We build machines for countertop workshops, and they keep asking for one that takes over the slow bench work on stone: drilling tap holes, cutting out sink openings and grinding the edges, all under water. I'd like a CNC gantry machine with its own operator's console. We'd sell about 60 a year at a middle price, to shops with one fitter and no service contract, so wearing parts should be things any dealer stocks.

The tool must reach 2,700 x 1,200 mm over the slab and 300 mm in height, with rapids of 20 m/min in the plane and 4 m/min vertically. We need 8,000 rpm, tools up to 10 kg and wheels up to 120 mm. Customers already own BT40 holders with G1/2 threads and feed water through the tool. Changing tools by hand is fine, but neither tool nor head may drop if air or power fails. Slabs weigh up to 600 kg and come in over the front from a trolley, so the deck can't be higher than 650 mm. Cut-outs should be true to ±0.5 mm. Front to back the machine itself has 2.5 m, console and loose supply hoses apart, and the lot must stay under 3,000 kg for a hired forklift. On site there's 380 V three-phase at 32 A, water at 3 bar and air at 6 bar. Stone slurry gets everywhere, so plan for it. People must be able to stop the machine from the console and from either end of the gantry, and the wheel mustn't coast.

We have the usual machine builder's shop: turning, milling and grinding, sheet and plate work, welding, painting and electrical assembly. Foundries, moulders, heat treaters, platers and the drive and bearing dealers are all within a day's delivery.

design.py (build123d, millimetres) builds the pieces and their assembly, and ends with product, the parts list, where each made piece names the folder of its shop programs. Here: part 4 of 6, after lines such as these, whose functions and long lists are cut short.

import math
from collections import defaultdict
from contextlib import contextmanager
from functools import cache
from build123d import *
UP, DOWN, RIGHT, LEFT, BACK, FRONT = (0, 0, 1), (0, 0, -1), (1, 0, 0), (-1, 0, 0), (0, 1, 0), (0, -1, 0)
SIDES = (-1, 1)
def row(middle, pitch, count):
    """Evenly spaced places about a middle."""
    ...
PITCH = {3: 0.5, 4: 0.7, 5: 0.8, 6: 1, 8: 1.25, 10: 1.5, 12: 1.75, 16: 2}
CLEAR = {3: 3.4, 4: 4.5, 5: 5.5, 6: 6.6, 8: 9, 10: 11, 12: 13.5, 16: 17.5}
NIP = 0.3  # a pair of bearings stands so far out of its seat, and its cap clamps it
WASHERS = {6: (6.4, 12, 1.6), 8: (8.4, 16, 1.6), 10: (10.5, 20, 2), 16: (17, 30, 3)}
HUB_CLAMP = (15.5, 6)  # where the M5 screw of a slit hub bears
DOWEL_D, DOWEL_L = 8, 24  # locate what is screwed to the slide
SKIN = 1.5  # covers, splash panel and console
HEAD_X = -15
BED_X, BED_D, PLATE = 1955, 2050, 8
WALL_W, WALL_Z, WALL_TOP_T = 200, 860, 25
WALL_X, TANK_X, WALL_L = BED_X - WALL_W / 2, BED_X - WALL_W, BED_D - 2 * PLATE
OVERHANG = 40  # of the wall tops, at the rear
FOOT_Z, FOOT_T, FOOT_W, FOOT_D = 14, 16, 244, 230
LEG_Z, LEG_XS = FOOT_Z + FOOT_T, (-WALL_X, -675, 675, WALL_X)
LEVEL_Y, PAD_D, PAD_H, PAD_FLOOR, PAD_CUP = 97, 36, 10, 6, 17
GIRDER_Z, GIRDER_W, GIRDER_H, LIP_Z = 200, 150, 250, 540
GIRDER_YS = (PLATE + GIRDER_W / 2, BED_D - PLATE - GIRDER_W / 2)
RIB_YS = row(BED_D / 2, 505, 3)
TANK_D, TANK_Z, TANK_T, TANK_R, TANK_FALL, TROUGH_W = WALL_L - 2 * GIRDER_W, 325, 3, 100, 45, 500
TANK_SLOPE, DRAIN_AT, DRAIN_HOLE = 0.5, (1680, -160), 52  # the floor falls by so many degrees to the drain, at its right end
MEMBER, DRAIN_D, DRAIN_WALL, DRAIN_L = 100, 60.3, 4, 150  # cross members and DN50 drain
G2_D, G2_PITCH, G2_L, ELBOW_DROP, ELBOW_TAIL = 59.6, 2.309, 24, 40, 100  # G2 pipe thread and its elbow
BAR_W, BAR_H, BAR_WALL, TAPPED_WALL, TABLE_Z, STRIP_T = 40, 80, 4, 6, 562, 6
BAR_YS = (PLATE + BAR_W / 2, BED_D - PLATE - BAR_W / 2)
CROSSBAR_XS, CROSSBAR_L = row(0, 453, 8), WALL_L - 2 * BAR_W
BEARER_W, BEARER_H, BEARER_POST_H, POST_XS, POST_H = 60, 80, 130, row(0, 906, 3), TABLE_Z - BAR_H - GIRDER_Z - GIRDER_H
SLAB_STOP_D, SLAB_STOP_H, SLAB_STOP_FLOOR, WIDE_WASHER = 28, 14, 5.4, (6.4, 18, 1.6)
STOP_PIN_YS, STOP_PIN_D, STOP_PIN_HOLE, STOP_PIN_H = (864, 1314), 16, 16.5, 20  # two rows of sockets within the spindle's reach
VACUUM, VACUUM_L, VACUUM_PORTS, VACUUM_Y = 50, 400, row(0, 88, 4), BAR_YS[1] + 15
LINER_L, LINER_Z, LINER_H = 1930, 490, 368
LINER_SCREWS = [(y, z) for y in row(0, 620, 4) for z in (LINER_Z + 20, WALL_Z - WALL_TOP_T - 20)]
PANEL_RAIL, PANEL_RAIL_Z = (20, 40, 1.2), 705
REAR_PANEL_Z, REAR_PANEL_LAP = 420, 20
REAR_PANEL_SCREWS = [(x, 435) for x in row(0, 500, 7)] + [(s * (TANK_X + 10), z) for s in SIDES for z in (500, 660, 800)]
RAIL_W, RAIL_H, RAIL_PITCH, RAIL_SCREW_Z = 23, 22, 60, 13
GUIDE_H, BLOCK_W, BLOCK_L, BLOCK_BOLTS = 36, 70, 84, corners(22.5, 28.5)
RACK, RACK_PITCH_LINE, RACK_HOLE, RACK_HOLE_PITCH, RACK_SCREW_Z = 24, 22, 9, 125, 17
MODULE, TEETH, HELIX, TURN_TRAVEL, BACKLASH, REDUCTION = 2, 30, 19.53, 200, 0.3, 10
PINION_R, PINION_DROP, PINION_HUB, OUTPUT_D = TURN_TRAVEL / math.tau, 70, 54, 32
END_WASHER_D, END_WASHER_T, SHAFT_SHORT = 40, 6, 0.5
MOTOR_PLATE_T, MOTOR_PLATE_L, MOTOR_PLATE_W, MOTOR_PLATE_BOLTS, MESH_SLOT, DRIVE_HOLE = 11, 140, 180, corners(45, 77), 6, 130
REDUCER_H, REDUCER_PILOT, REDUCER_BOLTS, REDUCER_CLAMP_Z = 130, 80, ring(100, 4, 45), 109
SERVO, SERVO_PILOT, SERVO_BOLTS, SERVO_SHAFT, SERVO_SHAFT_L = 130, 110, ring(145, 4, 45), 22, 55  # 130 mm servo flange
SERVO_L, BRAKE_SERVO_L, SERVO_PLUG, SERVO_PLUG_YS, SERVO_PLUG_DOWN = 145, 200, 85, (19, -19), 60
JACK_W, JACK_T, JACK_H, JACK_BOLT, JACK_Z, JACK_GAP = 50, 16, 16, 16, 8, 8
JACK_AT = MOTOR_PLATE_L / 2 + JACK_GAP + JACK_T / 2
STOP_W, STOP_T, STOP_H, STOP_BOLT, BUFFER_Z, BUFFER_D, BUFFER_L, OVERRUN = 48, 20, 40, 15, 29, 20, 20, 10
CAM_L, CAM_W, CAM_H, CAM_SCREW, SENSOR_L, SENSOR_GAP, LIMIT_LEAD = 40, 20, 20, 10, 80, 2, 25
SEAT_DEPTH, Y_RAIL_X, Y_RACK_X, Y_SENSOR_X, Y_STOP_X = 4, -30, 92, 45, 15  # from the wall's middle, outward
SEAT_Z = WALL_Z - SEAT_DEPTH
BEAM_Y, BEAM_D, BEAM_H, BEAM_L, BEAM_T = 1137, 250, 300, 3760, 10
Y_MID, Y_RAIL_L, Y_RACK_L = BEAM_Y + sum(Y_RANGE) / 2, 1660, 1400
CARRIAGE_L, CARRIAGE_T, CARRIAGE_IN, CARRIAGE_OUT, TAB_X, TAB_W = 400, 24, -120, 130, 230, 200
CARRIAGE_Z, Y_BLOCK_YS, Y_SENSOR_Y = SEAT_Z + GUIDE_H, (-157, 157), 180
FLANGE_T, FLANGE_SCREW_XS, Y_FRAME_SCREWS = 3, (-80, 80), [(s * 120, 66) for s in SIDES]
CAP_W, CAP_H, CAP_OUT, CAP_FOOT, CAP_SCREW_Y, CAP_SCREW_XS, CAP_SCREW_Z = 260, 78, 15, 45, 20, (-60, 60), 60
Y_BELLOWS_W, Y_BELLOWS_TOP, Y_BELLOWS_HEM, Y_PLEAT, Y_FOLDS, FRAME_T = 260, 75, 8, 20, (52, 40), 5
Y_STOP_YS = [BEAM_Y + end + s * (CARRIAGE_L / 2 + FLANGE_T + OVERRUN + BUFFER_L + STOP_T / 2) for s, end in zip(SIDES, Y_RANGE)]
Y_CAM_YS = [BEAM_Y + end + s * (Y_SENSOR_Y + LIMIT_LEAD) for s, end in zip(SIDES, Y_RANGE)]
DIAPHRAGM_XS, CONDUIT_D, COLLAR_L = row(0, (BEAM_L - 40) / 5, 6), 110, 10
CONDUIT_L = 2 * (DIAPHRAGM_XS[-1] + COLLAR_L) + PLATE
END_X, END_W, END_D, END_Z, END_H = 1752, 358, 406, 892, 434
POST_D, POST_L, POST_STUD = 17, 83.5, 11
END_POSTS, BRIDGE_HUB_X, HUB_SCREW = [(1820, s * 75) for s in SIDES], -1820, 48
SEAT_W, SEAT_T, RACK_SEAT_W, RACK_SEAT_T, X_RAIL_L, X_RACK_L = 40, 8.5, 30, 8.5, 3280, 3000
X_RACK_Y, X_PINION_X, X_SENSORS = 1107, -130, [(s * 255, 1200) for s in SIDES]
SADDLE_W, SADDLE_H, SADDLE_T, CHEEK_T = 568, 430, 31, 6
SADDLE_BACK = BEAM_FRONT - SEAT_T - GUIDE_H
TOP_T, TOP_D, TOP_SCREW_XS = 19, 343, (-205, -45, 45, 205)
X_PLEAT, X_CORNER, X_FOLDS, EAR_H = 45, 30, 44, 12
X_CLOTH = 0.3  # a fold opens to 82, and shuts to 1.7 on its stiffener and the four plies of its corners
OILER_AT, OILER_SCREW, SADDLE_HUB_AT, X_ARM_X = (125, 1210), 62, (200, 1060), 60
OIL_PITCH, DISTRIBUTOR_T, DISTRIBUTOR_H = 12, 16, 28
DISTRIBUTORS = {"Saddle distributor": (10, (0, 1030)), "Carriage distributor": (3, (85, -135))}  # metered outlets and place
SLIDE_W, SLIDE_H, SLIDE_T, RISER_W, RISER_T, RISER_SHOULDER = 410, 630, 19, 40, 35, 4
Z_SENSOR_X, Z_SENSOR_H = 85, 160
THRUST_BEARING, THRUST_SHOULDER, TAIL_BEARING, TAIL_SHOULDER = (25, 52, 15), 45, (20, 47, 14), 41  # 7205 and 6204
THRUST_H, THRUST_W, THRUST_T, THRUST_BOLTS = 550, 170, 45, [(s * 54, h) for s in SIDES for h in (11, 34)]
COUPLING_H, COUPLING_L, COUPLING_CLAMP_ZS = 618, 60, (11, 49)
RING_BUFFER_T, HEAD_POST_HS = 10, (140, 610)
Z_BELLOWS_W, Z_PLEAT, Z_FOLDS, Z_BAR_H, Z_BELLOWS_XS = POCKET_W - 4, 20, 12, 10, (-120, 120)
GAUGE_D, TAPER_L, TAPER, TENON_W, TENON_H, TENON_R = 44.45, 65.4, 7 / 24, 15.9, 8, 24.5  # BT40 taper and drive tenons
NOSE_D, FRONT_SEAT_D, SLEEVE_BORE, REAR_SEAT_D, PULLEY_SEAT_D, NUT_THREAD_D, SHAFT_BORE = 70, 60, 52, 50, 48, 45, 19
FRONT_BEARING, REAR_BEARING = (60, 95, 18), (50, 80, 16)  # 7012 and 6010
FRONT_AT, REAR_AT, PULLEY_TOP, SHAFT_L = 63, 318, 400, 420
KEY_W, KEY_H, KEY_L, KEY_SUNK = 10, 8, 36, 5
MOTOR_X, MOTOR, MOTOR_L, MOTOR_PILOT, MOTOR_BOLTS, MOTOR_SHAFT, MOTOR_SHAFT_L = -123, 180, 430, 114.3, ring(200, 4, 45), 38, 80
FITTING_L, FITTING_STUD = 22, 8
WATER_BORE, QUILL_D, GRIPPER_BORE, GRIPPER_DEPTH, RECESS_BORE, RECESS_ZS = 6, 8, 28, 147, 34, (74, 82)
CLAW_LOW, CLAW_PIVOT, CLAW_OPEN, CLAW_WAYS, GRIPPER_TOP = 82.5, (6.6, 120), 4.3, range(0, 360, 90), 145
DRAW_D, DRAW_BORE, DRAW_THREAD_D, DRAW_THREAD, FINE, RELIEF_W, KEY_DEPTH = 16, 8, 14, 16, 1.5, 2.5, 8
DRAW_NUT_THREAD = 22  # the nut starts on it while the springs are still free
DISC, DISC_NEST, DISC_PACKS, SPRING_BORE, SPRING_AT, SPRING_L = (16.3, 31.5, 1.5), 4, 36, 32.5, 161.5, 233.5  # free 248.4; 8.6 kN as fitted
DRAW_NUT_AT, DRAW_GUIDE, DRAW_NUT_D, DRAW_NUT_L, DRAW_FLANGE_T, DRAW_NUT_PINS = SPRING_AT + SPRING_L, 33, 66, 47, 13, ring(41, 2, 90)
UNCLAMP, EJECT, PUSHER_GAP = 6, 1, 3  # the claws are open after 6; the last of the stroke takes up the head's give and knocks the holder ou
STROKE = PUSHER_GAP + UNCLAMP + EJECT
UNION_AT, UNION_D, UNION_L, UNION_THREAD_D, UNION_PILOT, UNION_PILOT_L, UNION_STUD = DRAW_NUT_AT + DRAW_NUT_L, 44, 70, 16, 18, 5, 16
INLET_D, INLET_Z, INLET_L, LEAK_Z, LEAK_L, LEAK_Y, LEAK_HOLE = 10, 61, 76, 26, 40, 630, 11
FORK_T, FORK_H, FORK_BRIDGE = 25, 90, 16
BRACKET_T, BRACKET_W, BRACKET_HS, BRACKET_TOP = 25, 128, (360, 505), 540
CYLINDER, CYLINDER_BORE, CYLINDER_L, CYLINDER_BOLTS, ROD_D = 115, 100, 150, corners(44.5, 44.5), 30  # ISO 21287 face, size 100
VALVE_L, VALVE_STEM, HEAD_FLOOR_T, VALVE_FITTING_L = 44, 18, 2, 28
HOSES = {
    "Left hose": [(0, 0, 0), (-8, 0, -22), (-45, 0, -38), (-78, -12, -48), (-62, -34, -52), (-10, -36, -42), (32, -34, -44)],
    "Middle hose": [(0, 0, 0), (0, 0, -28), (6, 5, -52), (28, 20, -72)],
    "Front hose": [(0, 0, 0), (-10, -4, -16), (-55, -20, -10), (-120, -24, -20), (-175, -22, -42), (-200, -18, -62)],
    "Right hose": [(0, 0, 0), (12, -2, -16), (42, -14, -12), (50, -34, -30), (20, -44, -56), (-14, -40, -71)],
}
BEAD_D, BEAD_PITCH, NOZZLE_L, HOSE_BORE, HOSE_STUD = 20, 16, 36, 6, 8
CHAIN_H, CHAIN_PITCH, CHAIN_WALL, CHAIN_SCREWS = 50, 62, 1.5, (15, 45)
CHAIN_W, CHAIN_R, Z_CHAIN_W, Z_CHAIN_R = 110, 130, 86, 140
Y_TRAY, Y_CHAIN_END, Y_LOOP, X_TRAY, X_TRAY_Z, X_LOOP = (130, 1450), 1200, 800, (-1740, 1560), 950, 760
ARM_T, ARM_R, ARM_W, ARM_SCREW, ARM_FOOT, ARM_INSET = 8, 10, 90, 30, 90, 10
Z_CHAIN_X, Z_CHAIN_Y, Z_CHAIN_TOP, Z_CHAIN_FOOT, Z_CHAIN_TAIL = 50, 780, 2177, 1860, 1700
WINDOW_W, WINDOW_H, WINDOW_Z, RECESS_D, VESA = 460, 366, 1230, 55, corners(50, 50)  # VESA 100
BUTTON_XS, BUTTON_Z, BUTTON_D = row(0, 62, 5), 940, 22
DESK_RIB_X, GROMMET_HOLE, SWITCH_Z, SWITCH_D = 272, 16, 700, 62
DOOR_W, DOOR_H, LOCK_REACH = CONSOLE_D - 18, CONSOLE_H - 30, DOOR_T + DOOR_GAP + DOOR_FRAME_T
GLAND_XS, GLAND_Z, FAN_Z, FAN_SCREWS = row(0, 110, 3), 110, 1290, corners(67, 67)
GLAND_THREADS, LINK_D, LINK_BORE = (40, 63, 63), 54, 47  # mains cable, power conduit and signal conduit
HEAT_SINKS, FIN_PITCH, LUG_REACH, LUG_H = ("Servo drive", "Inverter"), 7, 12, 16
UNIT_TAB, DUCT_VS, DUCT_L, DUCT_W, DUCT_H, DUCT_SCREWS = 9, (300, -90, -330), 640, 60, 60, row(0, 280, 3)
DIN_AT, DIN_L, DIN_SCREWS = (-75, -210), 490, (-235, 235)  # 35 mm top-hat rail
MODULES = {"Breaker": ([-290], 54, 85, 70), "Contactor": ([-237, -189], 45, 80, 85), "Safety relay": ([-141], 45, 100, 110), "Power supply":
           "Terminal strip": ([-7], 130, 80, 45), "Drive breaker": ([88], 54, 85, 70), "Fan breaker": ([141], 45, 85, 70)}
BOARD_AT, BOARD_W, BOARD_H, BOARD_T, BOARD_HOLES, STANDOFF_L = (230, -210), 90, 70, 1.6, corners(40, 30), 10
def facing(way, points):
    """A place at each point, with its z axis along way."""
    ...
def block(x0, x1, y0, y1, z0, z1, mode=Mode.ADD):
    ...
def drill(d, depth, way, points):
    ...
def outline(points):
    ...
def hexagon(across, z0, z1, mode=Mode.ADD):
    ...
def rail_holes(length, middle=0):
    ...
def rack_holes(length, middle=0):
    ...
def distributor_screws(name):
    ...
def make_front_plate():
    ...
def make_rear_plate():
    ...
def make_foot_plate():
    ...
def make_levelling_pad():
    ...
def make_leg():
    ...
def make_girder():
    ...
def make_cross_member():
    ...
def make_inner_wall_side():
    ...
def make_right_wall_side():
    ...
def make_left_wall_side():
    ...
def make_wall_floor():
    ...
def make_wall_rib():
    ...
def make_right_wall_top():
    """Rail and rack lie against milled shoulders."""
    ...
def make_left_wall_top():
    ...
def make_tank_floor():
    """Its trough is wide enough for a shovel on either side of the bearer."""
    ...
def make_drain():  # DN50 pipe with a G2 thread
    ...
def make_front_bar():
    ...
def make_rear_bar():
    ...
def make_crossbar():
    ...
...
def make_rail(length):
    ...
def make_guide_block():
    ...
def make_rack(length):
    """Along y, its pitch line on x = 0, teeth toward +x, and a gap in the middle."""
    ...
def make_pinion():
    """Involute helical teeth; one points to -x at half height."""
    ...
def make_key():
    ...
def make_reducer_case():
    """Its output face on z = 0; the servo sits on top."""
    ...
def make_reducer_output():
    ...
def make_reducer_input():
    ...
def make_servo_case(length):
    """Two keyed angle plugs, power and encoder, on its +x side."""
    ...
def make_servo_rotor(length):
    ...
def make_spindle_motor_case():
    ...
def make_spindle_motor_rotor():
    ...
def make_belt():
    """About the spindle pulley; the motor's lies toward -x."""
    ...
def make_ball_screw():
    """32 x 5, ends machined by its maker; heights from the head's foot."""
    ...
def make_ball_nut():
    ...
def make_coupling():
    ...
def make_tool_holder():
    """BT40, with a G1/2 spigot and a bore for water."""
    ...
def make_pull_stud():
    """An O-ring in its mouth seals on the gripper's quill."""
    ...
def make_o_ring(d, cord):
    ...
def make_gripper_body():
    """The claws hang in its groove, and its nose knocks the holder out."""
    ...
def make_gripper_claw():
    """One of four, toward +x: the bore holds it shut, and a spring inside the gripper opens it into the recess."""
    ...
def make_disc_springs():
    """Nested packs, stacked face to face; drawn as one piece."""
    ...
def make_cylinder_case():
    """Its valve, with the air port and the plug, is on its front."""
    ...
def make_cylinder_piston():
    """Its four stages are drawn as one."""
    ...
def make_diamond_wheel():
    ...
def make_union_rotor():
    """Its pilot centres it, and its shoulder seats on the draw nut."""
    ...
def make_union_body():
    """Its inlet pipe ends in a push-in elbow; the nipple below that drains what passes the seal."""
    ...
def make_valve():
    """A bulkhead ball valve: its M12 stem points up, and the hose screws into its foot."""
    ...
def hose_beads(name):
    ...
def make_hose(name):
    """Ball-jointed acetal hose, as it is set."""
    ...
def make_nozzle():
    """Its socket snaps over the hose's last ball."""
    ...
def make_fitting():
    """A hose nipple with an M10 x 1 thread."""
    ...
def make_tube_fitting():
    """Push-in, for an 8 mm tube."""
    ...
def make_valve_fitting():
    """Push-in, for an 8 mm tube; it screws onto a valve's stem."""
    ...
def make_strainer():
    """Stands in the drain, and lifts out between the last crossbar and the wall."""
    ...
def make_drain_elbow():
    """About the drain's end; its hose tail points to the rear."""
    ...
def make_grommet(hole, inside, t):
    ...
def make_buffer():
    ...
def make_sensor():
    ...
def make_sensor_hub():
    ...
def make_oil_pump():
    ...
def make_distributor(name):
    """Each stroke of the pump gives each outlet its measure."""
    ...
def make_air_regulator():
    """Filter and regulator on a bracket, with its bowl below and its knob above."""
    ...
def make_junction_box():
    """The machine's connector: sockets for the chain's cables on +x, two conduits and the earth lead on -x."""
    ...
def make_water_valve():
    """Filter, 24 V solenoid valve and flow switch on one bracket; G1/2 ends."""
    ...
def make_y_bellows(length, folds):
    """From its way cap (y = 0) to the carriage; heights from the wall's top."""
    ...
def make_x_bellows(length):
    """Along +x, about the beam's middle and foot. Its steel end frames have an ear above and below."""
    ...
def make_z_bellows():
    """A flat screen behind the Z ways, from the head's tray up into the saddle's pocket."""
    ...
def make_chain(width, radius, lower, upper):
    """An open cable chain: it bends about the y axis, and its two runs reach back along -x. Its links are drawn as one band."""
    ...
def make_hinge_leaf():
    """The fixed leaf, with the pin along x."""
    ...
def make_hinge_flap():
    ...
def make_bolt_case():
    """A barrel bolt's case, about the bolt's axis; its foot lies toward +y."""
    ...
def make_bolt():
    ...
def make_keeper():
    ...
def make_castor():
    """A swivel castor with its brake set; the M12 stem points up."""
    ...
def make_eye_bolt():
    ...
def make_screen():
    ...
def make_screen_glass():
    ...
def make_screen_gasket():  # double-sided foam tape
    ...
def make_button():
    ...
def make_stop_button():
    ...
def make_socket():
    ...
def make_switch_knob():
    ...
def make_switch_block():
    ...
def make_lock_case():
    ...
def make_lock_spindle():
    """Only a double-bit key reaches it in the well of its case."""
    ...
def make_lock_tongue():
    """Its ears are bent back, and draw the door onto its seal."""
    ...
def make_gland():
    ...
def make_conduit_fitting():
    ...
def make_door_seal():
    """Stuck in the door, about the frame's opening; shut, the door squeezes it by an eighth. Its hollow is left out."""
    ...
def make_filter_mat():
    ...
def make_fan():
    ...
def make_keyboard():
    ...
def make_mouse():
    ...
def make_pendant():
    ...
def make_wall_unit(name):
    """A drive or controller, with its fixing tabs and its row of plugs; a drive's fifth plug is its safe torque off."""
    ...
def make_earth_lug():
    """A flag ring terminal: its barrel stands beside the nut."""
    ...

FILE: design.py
def make_din_rail():
    with BuildPart() as rail:
        extrude(Plane.YZ * outline([(-17.5, 7.5), (-17.5, 6.5), (-13.5, 6.5), (-13.5, 0), (13.5, 0), (13.5, 6.5), (17.5, 6.5), (17.5, 7.5), (12.5, 7.5), (12.5, 1), (-12.5, 1), (-12.5, 7.5)]), DIN_L / 2, both=True)
        drill(CLEAR[4], 1, DOWN, [(u, 0, 0) for u in DIN_SCREWS])
    return rail.part


def make_module(name):
    """Its foot clips over the lips of a 35 mm rail."""
    _, w, h, depth = MODULES[name]
    with BuildPart() as module:
        block(-w / 2, w / 2, -h / 2, h / 2, 4.5, 0.7 * depth)
        block(-w / 2, w / 2, -22.5, 22.5, 4.5, depth)
        block(-w, w, -17.5, 17.5, 6.5, 7.5, Mode.SUBTRACT)
        block(-w, w, -16.9, 16.9, 4.5, 6.5, Mode.SUBTRACT)
        drill(8.5, 4, UP, [(u, s * (h / 4 + 11.25), 0.7 * depth) for u in row(0, 13, int(w // 14)) for s in SIDES])
    return module.part


def make_wire_duct():
    with BuildPart() as duct:
        block(-DUCT_L / 2, DUCT_L / 2, -DUCT_W / 2, DUCT_W / 2, 0, DUCT_H)
        block(-DUCT_L, DUCT_L, 2 - DUCT_W / 2, DUCT_W / 2 - 2, 2, DUCT_H, Mode.SUBTRACT)
        with Locations(*[(u, 0, DUCT_H / 2 + 8) for u in row(0, 20, 31)]):
            Box(13, 2 * DUCT_W, DUCT_H, mode=Mode.SUBTRACT)
        drill(CLEAR[4], 2, DOWN, [(u, 0, 0) for u in DUCT_SCREWS])
    return duct.part


def make_standoff():
    with BuildPart() as standoff:
        hexagon(5.5, 0, STANDOFF_L)
        shank(3, 6)
        drill(3, 6, UP, [(0, 0, STANDOFF_L)])
    return standoff.part


# ---------------------------------------------------------------- The pieces

S235, DC01, C45, ALLOY, STAINLESS, ALUMINIUM = "mild steel S235", "steel DC01", "steel C45", "alloy steel 42CrMo4", "stainless steel 304", "aluminium 6061-T6"
CHROME_STEEL = "stainless steel 420"
BLUE, YELLOW, RED, IVORY, BROWN, BLACKENED, ZINC = "#0098ea paint", "#fff05f paint", "#e01810 paint", "#ece9df paint", "#3a2016 paint", "blackened steel", "zinc steel"
shapes, pieces = {}, {}


def thread(male, d, pitch, start, end):
    return {"male": male, "d": d, "pitch": pitch, "from": list(start), "to": list(end)}


def tapped(m, depth, way, points, pitch=None):
    return [thread(False, m, pitch or PITCH[m], p, Vector(p) - Vector(way) * depth) for p in points]


def stud(d, pitch, z0, z1):
    return [thread(True, d, pitch, (0, 0, z0), (0, 0, z1))]


def made(material, finish, *makers, **more):
    for maker in makers:
        folder = maker.__name__.removeprefix("make_")
        name = folder.replace("_", " ").capitalize()
        shapes[name], pieces[name] = maker, {"folder": folder, "material": material, "finish": finish, **more}


def bought(name, label, maker, *sizes, **more):
    shapes[name], pieces[name] = lambda: maker(*sizes), {"bought": label, **more}


made(S235, BLUE, make_front_plate, make_rear_plate, make_foot_plate, make_leg, make_girder, make_cross_member, make_inner_wall_side, make_left_wall_side,
     make_right_wall_side, make_wall_floor, make_wall_rib, make_left_wall_top, make_right_wall_top, make_tank_floor, make_front_bar, make_rear_bar,
     make_crossbar, make_bearer, make_bearer_post, make_table_post, make_vacuum_manifold, make_manifold_cap, make_way_cap, make_y_tray, make_y_chain_arm, make_saddle_mast, make_head_mast)
made(S235, YELLOW, make_beam_foot, make_beam_back, make_diaphragm, make_rail_seat, make_rack_seat, make_x_tray, make_x_chain_arm,
     make_motor_shelf, make_shelf_back, make_shelf_gusset, make_cylinder_shelf, make_cylinder_back)
made(S235, BLUE, make_carriage_flange)
made(S235, BLUE, make_drain, threads=stud(G2_D, G2_PITCH, -DRAIN_L, G2_L - DRAIN_L))
made(S235, BLUE, make_carriage, threads=tapped(12, CARRIAGE_T, DOWN, [(Y_SENSOR_X, s * Y_SENSOR_Y, 0) for s in SIDES], 1))
made(S235, YELLOW, make_saddle, threads=tapped(12, SADDLE_T, FRONT, [(s * Z_SENSOR_X, 0, Z_SENSOR_H) for s in SIDES], 1))
made(S235, YELLOW, make_saddle_top, threads=tapped(12, TOP_T, DOWN, [(x, y - SADDLE_BACK, 0) for x, y in X_SENSORS], 1))
made(S235, YELLOW, make_beam_channel, threads=tapped(8, BEAM_T, UP, [(s * x, y, BEAM_H) for s in SIDES for x, y in END_POSTS]))
made(S235, BLUE, make_slide, threads=[t for s, way in zip(SIDES, (LEFT, RIGHT)) for t in tapped(8, 12, way, [(s * SLIDE_W / 2, SLIDE_T / 2, h) for h in HEAD_POST_HS])])
made(S235, BROWN, make_beam_flange, make_left_cheek, make_right_cheek)
made(S235, ZINC, make_levelling_pad, make_stop_block, make_beam_stop, make_limit_cam, make_jack_block, make_union_stay, make_pillar, make_bellows_clamp, make_pinion_washer,
     make_pulley_washer, make_pusher_fork)
made(S235, BLACKENED, make_motor_plate, make_riser, make_thrust_block, make_thrust_cap, make_tail_block, make_nut_block, make_z_motor_plate)
made("free-cutting steel 11SMnPb30", ZINC, make_cover_post, threads=stud(8, PITCH[8], -2, -POST_STUD))
made(DC01, YELLOW, make_end_cover, make_end_cover_lid, make_head_cover, make_head_roof, make_head_floor, make_head_back, make_saddle_skirt, make_way_apron)
made(DC01, BLUE, make_pinion_guard, make_belt_guard, make_belt_guard_floor, make_belt_lid)
made(DC01, IVORY, make_console_shell, make_console_roof, make_door_frame, make_console_door, make_screen_recess, make_desk, make_desk_rib)
made(S235, IVORY, make_console_floor, make_batten, make_hinge_pad, make_castor_arm)
made(ALUMINIUM, "aluminium", make_backplate, make_head_tray)
made(STAINLESS, "stainless steel", make_liner, make_splash_panel, make_rear_panel, make_panel_rail, make_drip_lip)
made(CHROME_STEEL, "stainless steel", make_draw_tube,
     threads=[t for z, s, reach in zip((0, DRAW_NUT_AT - GRIPPER_TOP), SIDES, (DRAW_THREAD, DRAW_NUT_THREAD)) for t in stud(DRAW_THREAD_D, FINE, z + s * RELIEF_W, z + s * reach)])
made(CHROME_STEEL, "stainless steel", make_draw_nut, threads=tapped(DRAW_THREAD_D, DRAW_NUT_THREAD + 2.5, DOWN, [(0, 0, 0)], FINE)
     + tapped(UNION_THREAD_D, UNION_STUD - UNION_PILOT_L + 1.5, UP, [(0, 0, DRAW_NUT_L - UNION_PILOT_L - 1)], FINE))
made(ALLOY, "steel", make_spindle_shaft, threads=stud(NUT_THREAD_D, 1.5, PULLEY_TOP - 2, SHAFT_L))
made(C45, "nickel", make_spindle_housing)
made(C45, BLACKENED, make_top_cap, make_bearing_sleeve, make_spindle_pulley, make_motor_pulley)
made(C45, RED, make_nose_cap, make_slinger)
made(ALUMINIUM, "aluminium", make_clamp_base, make_clamp_cap, make_water_manifold)
made("rubber EPDM", "#9fd8f2 rubber", make_table_strip)
made("rubber NBR", "black rubber", make_ring_buffer)
made("acetal (POM)", "black plastic", make_slab_stop, make_stop_pin)
made("FR4", "green plastic", make_relay_board)

STEEL, WET = dict(material=C45, finish="steel"), dict(material=STAINLESS, finish="stainless steel")
BRASS, BLACK, GREY = dict(material="brass C360", finish="brass"), dict(material="ABS", finish="black plastic"), dict(material="PC-ABS V0", finish="light grey plastic")
GUIDE, RACK_SET, BALL_SCREW = "profile rail guide HGW25", "helical rack and pinion set, module 2, 30 teeth", "ball screw 32 x 5 with flanged nut"
REDUCER, SPINDLE_MOTOR = "planetary reducer 10:1, size 120", "induction servo motor 380 V 7.5 kW 24 N m 3000 to 6000 rpm, with 380 V 60 W fan, encoder and thermistor"
for axis, length in (("Y", Y_RAIL_L), ("X", X_RAIL_L), ("Z", SLIDE_H)):
    bought(f"{axis} rail", GUIDE, make_rail, length, **STEEL)
bought("Guide block", GUIDE, make_guide_block, material=C45, finish="#2f8f4f paint", grams=590, threads=tapped(8, 14, UP, [(x, y, GUIDE_H) for x, y in BLOCK_BOLTS]))
bought("Y rack", RACK_SET, make_rack, Y_RACK_L, material=C45, finish=BLACKENED)
bought("X rack", RACK_SET, make_rack, X_RACK_L, material=C45, finish=BLACKENED)
bought("Pinion", RACK_SET, make_pinion, **STEEL)
bought("Key", "parallel key DIN 6885 A 10 x 8 x 36", make_key, **STEEL)
bought("Reducer case", REDUCER, make_reducer_case, material=ALUMINIUM, finish="aluminium", grams=4600,
       threads=tapped(8, 16, UP, [(x, y, REDUCER_H) for x, y in SERVO_BOLTS]) + tapped(10, 16, DOWN, [(x, y, 0) for x, y in REDUCER_BOLTS]))
bought("Reducer output", REDUCER, make_reducer_output, **STEEL, grams=1900, threads=tapped(8, 19, DOWN, [(0, 0, SHAFT_SHORT - PINION_DROP)]))
bought("Reducer input", REDUCER, make_reducer_input, **STEEL, grams=500, threads=tapped(5, 14, BACK, [(HUB_CLAMP[0], -0.75, REDUCER_CLAMP_Z)]))
for name, length, extra, grams in (("Servo", SERVO_L, "", 4400), ("Brake servo", BRAKE_SERVO_L, " and 24 V spring brake", 6200)):
    label = f"AC servo motor 400 V 850 W 5.4 N m 1500 rpm, with absolute encoder{extra}"
    bought(f"{name} case", label, make_servo_case, length, material=ALUMINIUM, finish="black paint", grams=grams)
    bought(f"{name} rotor", label, make_servo_rotor, length, **STEEL, grams=1500)
bought("Spindle motor case", SPINDLE_MOTOR, make_spindle_motor_case, material=ALUMINIUM, finish="dark grey paint", grams=30000)
bought("Spindle motor rotor", SPINDLE_MOTOR, make_spindle_motor_rotor, **STEEL, grams=14000, threads=tapped(12, 28, DOWN, [(0, 0, -MOTOR_SHAFT_L)]))
bought("Belt", "ribbed belt 6PK780", make_belt, material="rubber CR", finish="black rubber")
bought("Ball screw", BALL_SCREW, make_ball_screw, **STEEL, threads=stud(25, 1.5, THRUST_H + THRUST_T + NIP, COUPLING_H - 5))
bought("Ball nut", BALL_SCREW, make_ball_nut, **STEEL)
bought("Coupling", "clamping jaw coupling 20 to 22, 60 N m", make_coupling, material=ALUMINIUM, finish="aluminium",
       threads=tapped(5, 14, BACK, [(HUB_CLAMP[0], -0.75, z) for z in COUPLING_CLAMP_ZS]))
for name, label, sizes in (("Thrust", "sealed angular contact ball bearing 7205-B-2RS", THRUST_BEARING), ("Tail", "sealed ball bearing 6204-2RS", TAIL_BEARING),
                           ("Nose", "angular contact spindle bearing 7012-2RZ, non-contact seals, 14000 rpm", FRONT_BEARING), ("Top", "sealed ball bearing 6010-2RZ", REAR_BEARING)):
    bought(f"{name} bearing inner ring", label, make_inner_ring, *sizes, material="bearing steel 100Cr6", finish="steel")
    bought(f"{name} bearing outer ring", label, make_outer_ring, *sizes, material="bearing steel 100Cr6", finish="steel")
for name, m, outer, height in (("Screw locknut", 25, 38, 16), ("Spindle locknut", NUT_THREAD_D, 65, 14)):
    bought(name, f"precision locknut M{m} x 1.5", make_locknut, m, outer, height, **STEEL, threads=tapped(m, height, DOWN, [(0, 0, 0)], 1.5))
bought("Tool holder", "stainless BT40 stone tool holder, G1/2", make_tool_holder, material=CHROME_STEEL, finish="stainless steel",
       threads=tapped(16, 25, UP, [(0, 0, TAPER_L - 5)]) + stud(20.96, 1.814, -27, -47))
HARD = dict(material=CHROME_STEEL, finish="stainless steel")
GRIPPER, CYLINDER_NAME = "hardened stainless BT40 gripper with four sprung claws and a water quill", f"four-stage air cylinder 100 x {STROKE}, 6 bar, spring return, with 24 V 2 W valve and two end switches"
bought("Pull stud", "hardened stainless BT40 pull stud JIS B 6339 40P, bored for water", make_pull_stud, **HARD, threads=stud(16, PITCH[16], TAPER_L - 5, TAPER_L - 25))
bought("Stud seal", "ORING 8x1.5", make_o_ring, QUILL_D, 1.5, material="rubber NBR", finish="black rubber")
bought("Gripper body", GRIPPER, make_gripper_body, **HARD, threads=tapped(DRAW_THREAD_D, DRAW_THREAD + 1, UP, [(0, 0, GRIPPER_TOP)], FINE))
bought("Gripper claw", GRIPPER, make_gripper_claw, **HARD)
bought("Disc springs", f"stack of {DISC_NEST * DISC_PACKS} disc springs 31.5 x 16.3 x 1.5, in greased packs of {DISC_NEST}, free length 248.4", make_disc_springs, material="spring steel", finish=BLACKENED)
bought("Cylinder case", CYLINDER_NAME, make_cylinder_case, material=ALUMINIUM, finish="aluminium", grams=3600, threads=tapped(10, 20, DOWN, [(x, y, 0) for x, y in CYLINDER_BOLTS]))
bought("Cylinder piston", CYLINDER_NAME, make_cylinder_piston, **STEEL, grams=1400, threads=tapped(8, 18, DOWN, [(0, 0, UNION_AT + PUSHER_GAP + FORK_H - BRACKET_TOP)]))
bought("Diamond wheel", "diamond profile wheel 120, G1/2", make_diamond_wheel, material=C45, finish="#8a7f70 paint", threads=tapped(20.96, 23, UP, [(0, 0, 0)], 1.814))
UNION = "rotary union for water, 10 bar, 10000 rpm, M16 x 1.5 left-hand with pilot"
bought("Union rotor", UNION, make_union_rotor, **WET, threads=stud(UNION_THREAD_D, FINE, -UNION_PILOT_L, -UNION_STUD))
bought("Union body", UNION, make_union_body, **BRASS)
bought("Hose valve", "bulkhead ball valve, 6 mm bore", make_valve, **BRASS, threads=stud(12, 1, 0, VALVE_STEM) + tapped(10, HOSE_STUD + 2, DOWN, [(0, 0, -VALVE_L)], 1))
for name in HOSES:
    bought(name, f"jointed coolant hose 1/4 inch, {len(hose_beads(name))} links", make_hose, name, threads=stud(10, 1, 0, HOSE_STUD),
           material="acetal (POM)", finish="#2b2b30 plastic" if name == "Middle hose" else "#1230b8 plastic")
bought("Orange nozzle", "jointed hose nozzle, 4 mm, orange", make_nozzle, material="acetal (POM)", finish="#ff6a14 plastic")
bought("Red nozzle", "jointed hose nozzle, 4 mm, red", make_nozzle, material="acetal (POM)", finish="#c81810 plastic")
bought("Nipple", "hose nipple M10 x 1, with thread sealant", make_fitting, **WET, threads=stud(10, 1, 0, -FITTING_STUD))
bought("Tube fitting", "push-in fitting M10 x 1 for 8 mm tube, with thread sealant", make_tube_fitting, **BRASS, threads=stud(10, 1, 0, -FITTING_STUD))
bought("Valve fitting", "push-in fitting, female M12 x 1, for 8 mm tube, with thread sealant", make_valve_fitting, **BRASS, threads=tapped(12, HOSE_STUD, DOWN, [(0, 0, 0)], 1))
bought("Strainer", "stainless strainer basket for a DN50 drain", make_strainer, **WET)
bought("Drain elbow", "PVC elbow G2 with a 50 mm hose tail", make_drain_elbow, material="PVC", finish="grey plastic", threads=tapped(G2_D, G2_L - 2, UP, [(0, 0, G2_L - 2)], G2_PITCH))
for name, *sizes in (("Grommet", GROMMET_HOLE, 11, SKIN), ("Tube grommet", LEAK_HOLE, 6, HEAD_FLOOR_T)):
    bought(name, f"rubber grommet for a {sizes[0]} mm hole", make_grommet, *sizes, material="rubber CR", finish="black rubber")
bought("Beam conduit", "PVC cable conduit 110 x 2.2", make_washer, CONDUIT_D - 4.4, CONDUIT_D, CONDUIT_L, material="PVC", finish="grey plastic")
bought("Conduit collar", "PVC end collar for 110 conduit", make_washer, CONDUIT_D + 0.06, CONDUIT_D + 10, COLLAR_L, material="PVC", finish="grey plastic")
bought("Buffer", "polyurethane buffer 20 x 20, M6 stud", make_buffer, material="TPU", finish="#d8a020 plastic", threads=stud(6, 1, 0, -12))
bought("Limit switch", "inductive proximity switch M12, 4 mm range, 24 V", make_sensor, material="brass C360", finish="nickel", grams=45, threads=stud(12, 1, 0, SENSOR_L - 14))
bought("Sensor hub", "sensor distributor, 6 M8 sockets, 24 V, IP67", make_sensor_hub, **BLACK, grams=110)
bought("Oil pump", "way oil pump 24 V 20 W, 0.7 l, with level switch", make_oil_pump, **GREY, grams=1500)
for name, (outlets, _) in DISTRIBUTORS.items():
    bought(name, f"metering oil distributor, {outlets} outlets for 4 mm tube", make_distributor, name, **BRASS)
bought("Air regulator", "air filter and regulator, 6 bar, for 8 mm tube", make_air_regulator, material=ALUMINIUM, finish="aluminium", grams=400)
bought("Junction box", "junction box IP65 with keyed sockets and earth stud", make_junction_box, **GREY, grams=4500)
bought("Water valve", "water filter, solenoid valve 24 V 8 W and flow switch, G1/2", make_water_valve, **BRASS, grams=1400)

# Bellows and chains are fast to two links and fold between them; each chain is many stiff links, drawn as one flexible band
FABRIC, NYLON = dict(material="fabric", finish="#141414 fabric", flexible=True), dict(material="PA6", finish="#262222 plastic", flexible=True)
Y_BELLOWS_LS = [end - CARRIAGE_L / 2 - 2 * FLANGE_T + CAP_OUT for end in (BEAM_Y, BED_D + OVERHANG - BEAM_Y)]
X_BELLOWS_LS = [END_X - 2 * CHEEK_T - SADDLE_W / 2 - s * HEAD_X for s in SIDES]
for name, length, folds in zip(("Front y bellows", "Rear y bellows"), Y_BELLOWS_LS, Y_FOLDS):
    bought(name, f"way bellows, coated cloth, {folds} folds", make_y_bellows, length, folds, **FABRIC,
           threads=tapped(5, FRAME_T, BACK, [(x, length, z) for x, z in Y_FRAME_SCREWS]))
for name, length in zip(("Left x bellows", "Right x bellows"), X_BELLOWS_LS):
    bought(name, f"beam bellows, coated cloth {X_CLOTH} thick, {X_FOLDS} stiffened folds {X_PLEAT} deep, with steel end frames", make_x_bellows, length, **FABRIC)

bought("Z bellows", f"flat way bellows, coated cloth, {Z_FOLDS} folds, with steel end bars", make_z_bellows, **FABRIC,
       threads=tapped(4, 4.5, DOWN, [(x, Z_PLEAT / 2 + 0.5, 0) for x in Z_BELLOWS_XS]))
Y_ARM_Y, Z_LOOP = BEAM_Y + TAB_W / 2 + ARM_T, Z_CHAIN_TOP - Z_CHAIN_R
CHAINS = {"Y chain": (CHAIN_W, CHAIN_R, Y_CHAIN_END - Y_LOOP, Y_ARM_Y - ARM_INSET - Y_LOOP), "X chain": (CHAIN_W, CHAIN_R, X_LOOP, X_LOOP - HEAD_X - X_ARM_X + ARM_SCREW),
          "Z chain": (Z_CHAIN_W, Z_CHAIN_R, Z_LOOP - Z_CHAIN_FOOT, Z_LOOP - Z_CHAIN_TAIL)}
for name, (width, radius, lower, upper) in CHAINS.items():
    bought(name, f"cable carrier {width} x {CHAIN_H}, with strain-relief combs in its end brackets", make_chain, width, radius, lower, upper, **NYLON)

DARK_STAINLESS = dict(material=STAINLESS, finish="#6b5f52 paint")
bought("Hinge leaf", "stainless butt hinge 40 x 40", make_hinge_leaf, **DARK_STAINLESS)
bought("Hinge flap", "stainless butt hinge 40 x 40", make_hinge_flap, **DARK_STAINLESS)
bought("Torque hinge leaf", "stainless one-way torque hinge 40 x 40, 3 N m", make_hinge_leaf, **DARK_STAINLESS)
bought("Torque hinge flap", "stainless one-way torque hinge 40 x 40, 3 N m", make_hinge_flap, **DARK_STAINLESS)
bought("Bolt case", "stainless barrel bolt 100", make_bolt_case, **WET)
bought("Barrel bolt", "stainless barrel bolt 100", make_bolt, **WET)
bought("Keeper", "keeper for an 8 mm bolt", make_keeper, **WET)
bought("Castor", "braked swivel castor 75, M12 stem, 100 kg", make_castor, material=S235, finish="#8d8570 paint", grams=550, threads=stud(12, PITCH[12], 0, 22))
bought("Eye bolt", "eye bolt M8", make_eye_bolt, material=S235, finish=ZINC, threads=stud(8, PITCH[8], 0, -13))
bought("Screen", "17 inch panel screen 24 V 25 W", make_screen, material="ABS", finish="#33363c plastic", grams=3800, threads=tapped(4, 10, DOWN, [(x, y, 0) for x, y in VESA]))
bought("Screen glass", "17 inch panel screen 24 V 25 W", make_screen_glass, material="glass", finish="#e6f1ff paint")
bought("Screen gasket", "17 inch panel screen 24 V 25 W", make_screen_gasket, material="foam", finish="black rubber")
PANEL_THREAD = stud(BUTTON_D, 1, 0, -16)
for name, colour in (("Power lamp", "#b8ffe0"), ("Red button", "#f03038"), ("Green button", "#14805a")):
    bought(name, f"22 mm {name.lower()}, 24 V", make_button, material="PC", finish=f"{colour} plastic", threads=PANEL_THREAD)
bought("Stop button", "22 mm emergency stop button, two break contacts, 24 V", make_stop_button, material="PC", finish="#f03038 plastic", threads=PANEL_THREAD)
bought("Socket", "22 mm panel socket with its keyed plug", make_socket, **BLACK, threads=PANEL_THREAD)
bought("Lock ring", "lock ring M22 x 1", make_nut, BUTTON_D, 27, 4, **BLACK, threads=tapped(BUTTON_D, 4, DOWN, [(0, 0, 0)], 1))
MAIN_SWITCH = "lockable three-pole main switch 400 V 32 A, 22 mm fixing"
bought("Main switch knob", MAIN_SWITCH, make_switch_knob, material="PC", finish="#f03038 plastic", threads=PANEL_THREAD)
bought("Main switch block", MAIN_SWITCH, make_switch_block, **GREY, grams=180, threads=tapped(BUTTON_D, 16, DOWN, [(0, 0, 0)], 1))
bought("Lock case", "quarter-turn cam lock for a double-bit key", make_lock_case, material="zinc", finish="chrome", threads=PANEL_THREAD)
bought("Lock spindle", "quarter-turn cam lock for a double-bit key", make_lock_spindle, material="zinc", finish="black paint", threads=tapped(4, 12, DOWN, [(0, 0, -LOCK_REACH - 2.8)]))
bought("Lock tongue", "ramped tongue for a cam lock", make_lock_tongue, material=S235, finish=ZINC)
bought("Gland", "cable gland M40 x 1.5", make_gland, **BLACK, threads=stud(40, 1.5, 0, -14))
bought("Gland nut", "gland locknut M40 x 1.5", make_nut, 40, 46, 6, **BLACK, threads=tapped(40, 6, DOWN, [(0, 0, 0)], 1.5))
bought("Conduit fitting", "fitting M63 x 1.5 for 54 mm flexible conduit, IP66", make_conduit_fitting, **BLACK, threads=stud(GLAND_THREADS[1], 1.5, 0, -14))
bought("Conduit nut", "gland locknut M63 x 1.5", make_nut, GLAND_THREADS[1], 70, 7, **BLACK, threads=tapped(GLAND_THREADS[1], 7, DOWN, [(0, 0, 0)], 1.5))
bought("Door seal", "self-adhesive hollow EPDM door seal", make_door_seal, material="rubber EPDM", finish="black rubber", grams=550)
bought("Filter mat", "filter mat G3, 400 x 380, with a magnet strip round its edge", make_filter_mat, material="felt", finish="#8a8a86 fabric", grams=250)
bought("Fan", "filter fan 24 V 6 W", make_fan, **GREY, grams=600, threads=tapped(4, 10, DOWN, [(x, y, 0) for x, y in FAN_SCREWS]))
bought("Keyboard", "USB keyboard 5 V", make_keyboard, material="ABS", finish="#3a3a3c plastic", grams=600)
bought("Mouse", "USB mouse 5 V", make_mouse, material="ABS", finish="#ffa018 plastic", grams=90)
bought("Pendant", "handwheel pendant 24 V with magnet back", make_pendant, material="ABS", finish="#44464c plastic", grams=500)
for name, label, grams in (("Servo drive", "servo drive 400 V 1 kW, 8.5 A peak, with heat sink and safe torque off", 1900), ("Braking resistor", "aluminium-clad braking resistor 150 ohm 400 W, 265 x 60 x 30", 800),
                           ("Inverter", "spindle inverter 400 V 7.5 kW 17 A, with heat sink, built-in fan and safe torque off", 5000), ("Motion controller", "four-axis motion controller 24 V", 800),
                           ("Industrial PC", "fanless industrial PC 24 V 40 W", 2200), ("Mains filter", "three-phase mains filter 400 V 36 A", 1800)):
    bought(name, label, make_wall_unit, name, **dict(material=ALUMINIUM, finish="light grey paint") if name in (*HEAT_SINKS, "Braking resistor") else GREY, grams=grams)
for name, label, grams in (("Breaker", "three-pole circuit breaker 400 V 32 A", 350), ("Contactor", "contactor 400 V 32 A, 24 V coil", 450),
                           ("Safety relay", "two-channel safety relay 24 V, with instant and 3 s delayed contacts", 250),
                           ("Power supply", "power supply 400 V to 24 V 10 A, fused", 750), ("Terminal strip", "terminal blocks 400 V 41 A, with earth terminals", 350),
                           ("Drive breaker", "three-pole circuit breaker 400 V 16 A", 350), ("Fan breaker", "motor circuit breaker 400 V 0.25 A, with signal contact", 280)):
    bought(name, label, make_module, name, **GREY, grams=grams)
bought("DIN rail", "top-hat rail 35 x 7.5", make_din_rail, material=DC01, finish=ZINC)
bought("Wire duct", "slotted wire duct 60 x 60", make_wire_duct, material="PVC", finish="#7f9ab5 plastic")
bought("Standoff", "hexagon standoff M3 x 10, male and female", make_standoff, **BRASS, threads=stud(3, PITCH[3], 0, -6) + tapped(3, 6, UP, [(0, 0, STANDOFF_L)]))
for name, label, *sizes in (("Thin nut M16", "ISO4035 M16", 16, 24, 8), ("Thin nut M12x1", "ISO4035 M12x1", 12, 18, 6), ("Thin nut M8", "ISO4035 M8", 8, 13, 4),
                            ("Nut M12", "ISO4032 M12", 12, 18, 10.8), ("Nut M8", "ISO4032 M8", 8, 13, 6.8),
                            ("Nut M5", "ISO4032 M5", 5, 8, 4.7)):
    bought(name, label, make_nut, *sizes)
bought("Insert nut M5", "ISO7040 M5", make_insert_nut, 5, 8, 4.7, 1.5)
for m, sizes in WASHERS.items():
    bought(f"Washer M{m}", f"ISO7089 M{m}", make_washer, *sizes)
bought("Wide washer M6", "large washer ISO 7093 for M6", make_washer, *WIDE_WASHER, **WET)
bought("Lock washer M5", "serrated lock washer DIN 6798 for M5", make_washer, 5.3, 10, 1, material=C45, finish=ZINC)
bought("Earth stud", "ISO4762 M5x16", make_cap_screw, 5, 16)
bought("Earth screw", "ISO4762 M5x10", make_cap_screw, 5, 10)
bought("Earth lug", "ring terminal for M5, 10 mm2", make_earth_lug, material="copper", finish="nickel")
for d, length in ((10, 40), (DOWEL_D, DOWEL_L), (5, 12)):
    bought(f"Dowel {d}x{length}", f"ISO2338 {d}x{length}", make_dowel, d, length)
SCREWS = {"Screw": ("ISO4762", make_cap_screw), "Button screw": ("ISO7380", make_button_screw), "Countersunk screw": ("ISO10642", make_countersunk_screw),
          "Hex bolt": ("ISO4017", make_hex_bolt), "Set screw": ("ISO4026", make_set_screw), "Stainless screw": ("ISO4762", make_cap_screw)}


# ---------------------------------------------------------------- Where each copy stands, in the order of assembly

places, bodies, joins, order = defaultdict(list), defaultdict(list, bed=[]), [], []
benches = [order]


def at(origin, z=UP, x=RIGHT):
    return Plane(origin, x_dir=x, z_dir=z).location


def toward(frame, way):
    return [round(v, 6) for v in (frame * Pos(way)).position - frame.position]


def place(name, body, *spots):
    """Copies of a piece on a body; gives their names."""
    first = len(places[name]) + 1
    places[name] += spots
    names = [f"{name}-{first + k}" for k in range(len(spots))]
    bodies[body] += names
    return names


def step(names, way, travel=100):
    """Copies come in from a way, or along a list of moves."""
    how = {"path": [list(move) for move in way]} if isinstance(way[0], tuple) else {"from": list(way), "travel": travel}
    benches[-1].append({"put": names, **(how if benches[-1] else {})})
    return names


def put(name, body, spots, way=UP, travel=100):
    return step(place(name, body, *(spots if isinstance(spots, list) else [spots])), way, travel)


def screws(m, length, body, frame, way, points, kind="Screw", travel=0):
    """Screws whose heads bear at points of a frame, and which come from way. Those on moving links are set with threadlocker."""
    name, (standard, maker) = f"{kind} M{m}x{length}", SCREWS[kind]
    bought(name, f"{standard} M{m}x{length}", maker, m, length, **WET if kind in ("Button screw", "Stainless screw") else {})
    return put(name, body, [frame * spot for spot in facing(way, points)], toward(frame, way), travel or length + 2)


def buttons(*words, travel=0):
    return screws(*words, "Button screw", travel)


def slot_screws(m, length, body, frame, way, points):
    """With washers, which bridge the slots."""
    put(f"Washer M{m}", body, [frame * spot for spot in facing(way, points)], toward(frame, way), length)
    screws(m, length, body, frame, way, [Vector(p) + Vector(way) * WASHERS[m][2] for p in points])


def earth_point(body, frame, last, way):
    """A lug on a serrated washer, under a nut or under a screw of its own."""
    for z, name in ((0, "Lock washer M5"), (1, "Earth lug"), (2, last)):
        put(name, body, frame * Pos(0, 0, z), way, 30)


@contextmanager
def bench(name, way=UP, travel=100, **more):
    """What is built aside, and then put in as one."""
    benches.append([])
    yield
    steps = benches.pop()
    benches[-1].append({"group": name, "steps": steps})
    step([f"@{name}"], way, travel)
    benches[-1][-1].update(more)


def join(kind, these, *others):
    """Pairs the copies of each other list with these: one to one, or each to its nearest."""
    middle = lambda copy: (places[copy.rpartition("-")[0]][int(copy.rpartition("-")[2]) - 1]).position
    for those in others:
        few, many = sorted((these, those), key=len)
        joins.extend([copy, min(few, key=lambda other: (middle(other) - middle(copy)).length), kind] for copy in many)


def weld(these, *others):
    """MAG fillets on plate and tube; TIG on sheet."""
    join("weld", these, *others)


def bearing(name, turning, still, spot, way=UP, travel=100):
    inner, outer = place(f"{name} bearing inner ring", turning, spot), place(f"{name} bearing outer ring", still, spot)
    step(inner + outer, way, travel)
    return inner, outer


def rail(name, body, frame, length, way, screw=25):
    put(name, body, frame, way, 40)
    screws(6, screw, body, frame, UP, [(x, 0, RAIL_SCREW_Z) for x in rail_holes(length)])


def rack(name, body, frame, length):
    put(name, body, frame, UP, 40)
    screws(6, 25, body, frame, UP, [(RACK_HOLE - RACK_PITCH_LINE, y, RACK_SCREW_Z) for y in rack_holes(length)])


def end_stop(name, body, frame, height, buffer_z):
    put(name, body, frame, toward(frame, UP), 50)
    screws(8, height, body, frame, UP, [(s * STOP_BOLT, 0, height - 9) for s in SIDES])
    put("Buffer", body, frame * at((0, STOP_T / 2, buffer_z), BACK), toward(frame, BACK), 14)


def limit_cam(body, frame):
    put("Limit cam", body, frame, toward(frame, UP), 30)
    screws(5, 25, body, frame, UP, [(0, s * CAM_SCREW, CAM_H - 6) for s in SIDES])


def limit_switch(body, tip, nut):
    put("Limit switch", body, tip, toward(tip, UP), SENSOR_L)
    put("Thin nut M12x1", body, tip * Pos(0, 0, nut), toward(tip, UP), SENSOR_L - nut + 2)


def jack(body, frame):
    """Its screw pushes toward -x."""
    put("Jack block", body, frame, toward(frame, UP), 30)
    screws(6, 25, body, frame, UP, [(0, s * JACK_BOLT, JACK_H) for s in SIDES])
    put("Thin nut M8", body, frame * at((JACK_T / 2, 0, JACK_Z), RIGHT, BACK), toward(frame, RIGHT), 10)
    screws(8, 35, body, frame, RIGHT, [(35 - JACK_T / 2 - JACK_GAP, 0, JACK_Z)], "Hex bolt")


def hub(body, frame):
    put("Sensor hub", body, frame, toward(frame, UP), 30)
    buttons(5, 10, body, frame, UP, [(0, s * HUB_SCREW, 3) for s in SIDES])


def distributor(name, body, frame):
    put(name, body, frame * Pos(*DISTRIBUTORS[name][1], 0), UP, 40)
    screws(5, 25, body, frame, UP, [(x, y, DISTRIBUTOR_T) for x, y in distributor_screws(name)])


def panel_mount(name, body, spot, ring_name="Lock ring", t=SKIN):
    put(name, body, spot, toward(spot, UP), 50)
    put(ring_name, body, spot * at((0, 0, -t), DOWN), toward(spot, DOWN), 46)


def pinion_drive(name, body, frame, along, plugs):
    """Motor, reducer and pinion on their plate. The pinion stands along from its rack's middle."""
    face, out, rotor = frame * Pos(0, 0, MOTOR_PLATE_T), f"{name} pinion", f"{name} rotor"
    spun, top = face * Rot(0, 0, (along - math.tan(math.radians(HELIX))) * 360 / TURN_TRAVEL), face * Pos(0, 0, REDUCER_H) * Rot(0, 0, plugs)
    with bench(f"{name} drive", [tuple(MESH_SLOT * v for v in toward(frame, RIGHT)), (0, 0, 120)]):
        put("Motor plate", body, frame)
        clamp = place("Reducer input", rotor, face)
        step(place("Reducer case", body, face) + place("Reducer output", out, spun) + clamp, UP)
        screws(10, 25, body, frame, DOWN, [(x, y, 0) for x, y in REDUCER_BOLTS])
        put("Key", out, spun * Pos(OUTPUT_D / 2 - KEY_SUNK, 0, 21 - PINION_DROP), toward(spun, RIGHT), 15)
        put("Pinion", out, spun * Pos(0, 0, -PINION_DROP), DOWN, 50)
        put("Pinion washer", out, spun * at((0, 0, -PINION_DROP), DOWN), DOWN, 20)
        screws(8, 20, out, spun, DOWN, [(0, 0, -PINION_DROP - END_WASHER_T)], "Countersunk screw")
        shaft = place("Servo rotor", rotor, top)
        step(place("Servo case", body, top) + shaft, UP)
        join("clamp", clamp, shaft)
        screws(8, 25, body, top, UP, [(x, y, 12) for x, y in SERVO_BOLTS])
        screws(5, 16, rotor, face, BACK, [(*HUB_CLAMP, REDUCER_CLAMP_Z)], travel=80)
    slot_screws(8, 25, body, frame, UP, [(x, y, MOTOR_PLATE_T) for x, y in MOTOR_PLATE_BOLTS])
    jack(body, frame * Pos(JACK_AT, 0, 0))


def outward(s, y, z, x=0):
    """A frame on the middle of an end wall, with x pointing outward."""
    return at((s * (WALL_X + x), y, z), UP, (s, 0, 0))


TANK = Pos(0, BED_D / 2, TANK_Z + TANK_FALL / 2) * Rot(0, TANK_SLOPE, 0) * Pos(0, 0, -TANK_FALL / 2)
ELBOW = TANK * Pos(*DRAIN_AT, -DRAIN_L)


def build_bed():
    feet_y, table_z, mid = [PLATE + GIRDER_W / 2 - 4, BED_D - PLATE - GIRDER_W / 2 + 4], TABLE_Z - BAR_H / 2, BED_D / 2
    levellers = [(x, y + s * LEVEL_Y) for x in LEG_XS for y in feet_y for s in SIDES]
    pads = put("Levelling pad", "bed", [Pos(x, y, 0) for x, y in levellers])
    with bench("bed frame"):
        front = put("Front plate", "bed", Pos())
        legs = put("Leg", "bed", [Pos(x, GIRDER_YS[0], LEG_Z) for x in LEG_XS], BACK)
        weld(legs, front, put("Foot plate", "bed", [Pos(x, feet_y[0], FOOT_Z) for x in LEG_XS], DOWN))
        girder = put("Girder", "bed", Pos(0, GIRDER_YS[0], GIRDER_Z + GIRDER_H / 2), BACK)
        inner = put("Inner wall side", "bed", [Pos(s * (TANK_X + PLATE / 2), mid, GIRDER_Z) for s in SIDES], BACK, 200)
        floors = put("Wall floor", "bed", [outward(s, mid, GIRDER_Z) for s in SIDES], BACK, 200)
        ribs = put("Wall rib", "bed", [outward(s, y, GIRDER_Z + PLATE) for s in SIDES for y in RIB_YS], UP, 700)
        outer = [put(f"{side} wall side", "bed", Pos(s * (BED_X - PLATE / 2), mid, GIRDER_Z), (s, 0, 0))[0] for s, side in zip(SIDES, ("Left", "Right"))]
        tops = [put(f"{side} wall top", "bed", Pos(s * WALL_X, mid, WALL_Z))[0] for s, side in zip(SIDES, ("Left", "Right"))]
        weld(girder, front, legs[1:3], inner)
        weld(inner, front, floors, ribs, tops)
        weld(floors, ribs, outer, legs[::3])
        weld(outer, front, tops)
        members = put("Cross member", "bed", [TANK * Pos(x, 0, -MEMBER / 2) for x in LEG_XS[1:3]], BACK)
        tank = put("Tank floor", "bed", TANK, UP, 600)
        weld(girder, members, tank)
        weld(tank, inner, put("Drain", "bed", TANK * Pos(*DRAIN_AT, 0), DOWN))
        girder = put("Girder", "bed", Pos(0, GIRDER_YS[1], GIRDER_Z + GIRDER_H / 2), BACK, 200)
        legs = put("Leg", "bed", [Pos(x, GIRDER_YS[1], LEG_Z) for x in LEG_XS], DOWN)
        weld(girder, members, tank, inner, legs[1:3])
        weld(floors, legs[::3])
        posts = put("Table post", "bed", [Pos(x, BAR_YS[1] - 6, GIRDER_Z + GIRDER_H) for x in POST_XS])
        stubs = put("Bearer post", "bed", [TANK * Pos(x, BEARER_W / 2 + 10, TANK_T) for x in LEG_XS[1:3]], UP, 500)
        bearer = put("Bearer", "bed", Pos(0, mid, TABLE_Z - BAR_H - BEARER_H / 2), UP, 500)
        front_bar = put("Front bar", "bed", Pos(0, BAR_YS[0], table_z), UP, 400)
        bars = put("Crossbar", "bed", [Pos(x, mid, table_z) for x in CROSSBAR_XS])
        rear_bar = put("Rear bar", "bed", Pos(0, BAR_YS[1], table_z), BACK)
        weld(posts, girder, rear_bar)
        weld(stubs, tank, bearer)
        weld(inner, bearer, front_bar, rear_bar)
        weld(bars, bearer, front_bar, rear_bar)
        weld(front_bar, front)
        rear = put("Rear plate", "bed", Pos(0, BED_D - PLATE, 0), BACK)
        weld(rear, girder, legs, inner, outer, tops)
        weld(legs, put("Foot plate", "bed", [Pos(x, feet_y[1], FOOT_Z) for x in LEG_XS], DOWN))
        vacuum = Pos(0, VACUUM_Y, TABLE_Z + VACUUM / 2)
        tube = put("Vacuum manifold", "bed", vacuum)
        weld(tube, rear_bar, put("Manifold cap", "bed", [vacuum * at((s * VACUUM_L / 2, 0, 0), UP, (s, 0, 0)) for s in SIDES]))
        put("Thin nut M16", "bed", [Pos(x, y, LEG_Z) for x, y in levellers], UP, 20)
        bolts = screws(16, 55, "bed", Pos(), UP, [(x, y, PAD_FLOOR + 55) for x, y in levellers], "Hex bolt")
    join("rests", bolts, pads)
    put("Drain elbow", "bed", ELBOW, toward(TANK, DOWN), G2_L)
    join("rests", put("Strainer", "bed", TANK * Pos(*DRAIN_AT, TANK_T), toward(TANK, UP), 300), tank)
    strips = put("Table strip", "bed", [Pos(x, mid, TABLE_Z) for x in CROSSBAR_XS])
    join("glue", strips, bars)
    sockets = [(x, STOP_PIN_YS[1]) for x in CROSSBAR_XS] + [(CROSSBAR_XS[1], STOP_PIN_YS[0])]  # a row behind the slab, and one pin at its end
    join("rests", put("Stop pin", "bed", [Pos(x, y, TABLE_Z + STRIP_T) for x, y in sockets]), strips)
    put("Slab stop", "bed", [Pos(x, BAR_YS[1], TABLE_Z) for x in CROSSBAR_XS])
    put("Wide washer M6", "bed", [Pos(x, BAR_YS[1], TABLE_Z + SLAB_STOP_FLOOR) for x in CROSSBAR_XS], UP, 20)
    screws(6, 16, "bed", Pos(), UP, [(x, BAR_YS[1], TABLE_Z + SLAB_STOP_FLOOR + WIDE_WASHER[2]) for x in CROSSBAR_XS], "Stainless screw", 30)
    put("Nipple", "bed", [vacuum * Pos(x, 0, VACUUM / 2) for x in VACUUM_PORTS], UP, 10)
    put("Nipple", "bed", vacuum * at((0, VACUUM / 2, 0), BACK), BACK, 10)
    with bench("rear splash panel", BACK):
        weld(put("Rear panel", "bed", Pos(0, BED_D, REAR_PANEL_Z)), put("Panel rail", "bed", Pos(0, BED_D - PANEL_RAIL[0] / 2, PANEL_RAIL_Z), FRONT))
    buttons(5, 8, "bed", Pos(0, BED_D, 0), BACK, [(x, SKIN, z) for x, z in REAR_PANEL_SCREWS])  # on a bead of silicone, which also seals the manifold's cut-out
    for s in SIDES:
        liner = outward(s, mid, LINER_Z, -WALL_W / 2 - SKIN / 2)
        put("Liner", "bed", liner, (-s, 0, 0), 50)
        buttons(5, 10, "bed", liner, LEFT, [(-SKIN / 2, y, z - LINER_Z) for y, z in LINER_SCREWS])
        rail("Y rail", "bed", at((s * (WALL_X + Y_RAIL_X), Y_MID, SEAT_Z), UP, BACK), Y_RAIL_L, UP)
        rack("Y rack", "bed", outward(s, Y_MID, SEAT_Z, Y_RACK_X), Y_RACK_L)
        put("Guide block", "bridge", [at((s * (WALL_X + Y_RAIL_X), BEAM_Y + y, SEAT_Z), UP, BACK) for y in Y_BLOCK_YS], BACK, Y_RAIL_L)
        for end, stop_y, cam_y in zip(SIDES, Y_STOP_YS, Y_CAM_YS):
            end_stop("Stop block", "bed", at((s * (WALL_X + Y_STOP_X), stop_y, WALL_Z), UP, (-end, 0, 0)), STOP_H, BUFFER_Z)
            limit_cam("bed", outward(s, cam_y, WALL_Z, Y_SENSOR_X))
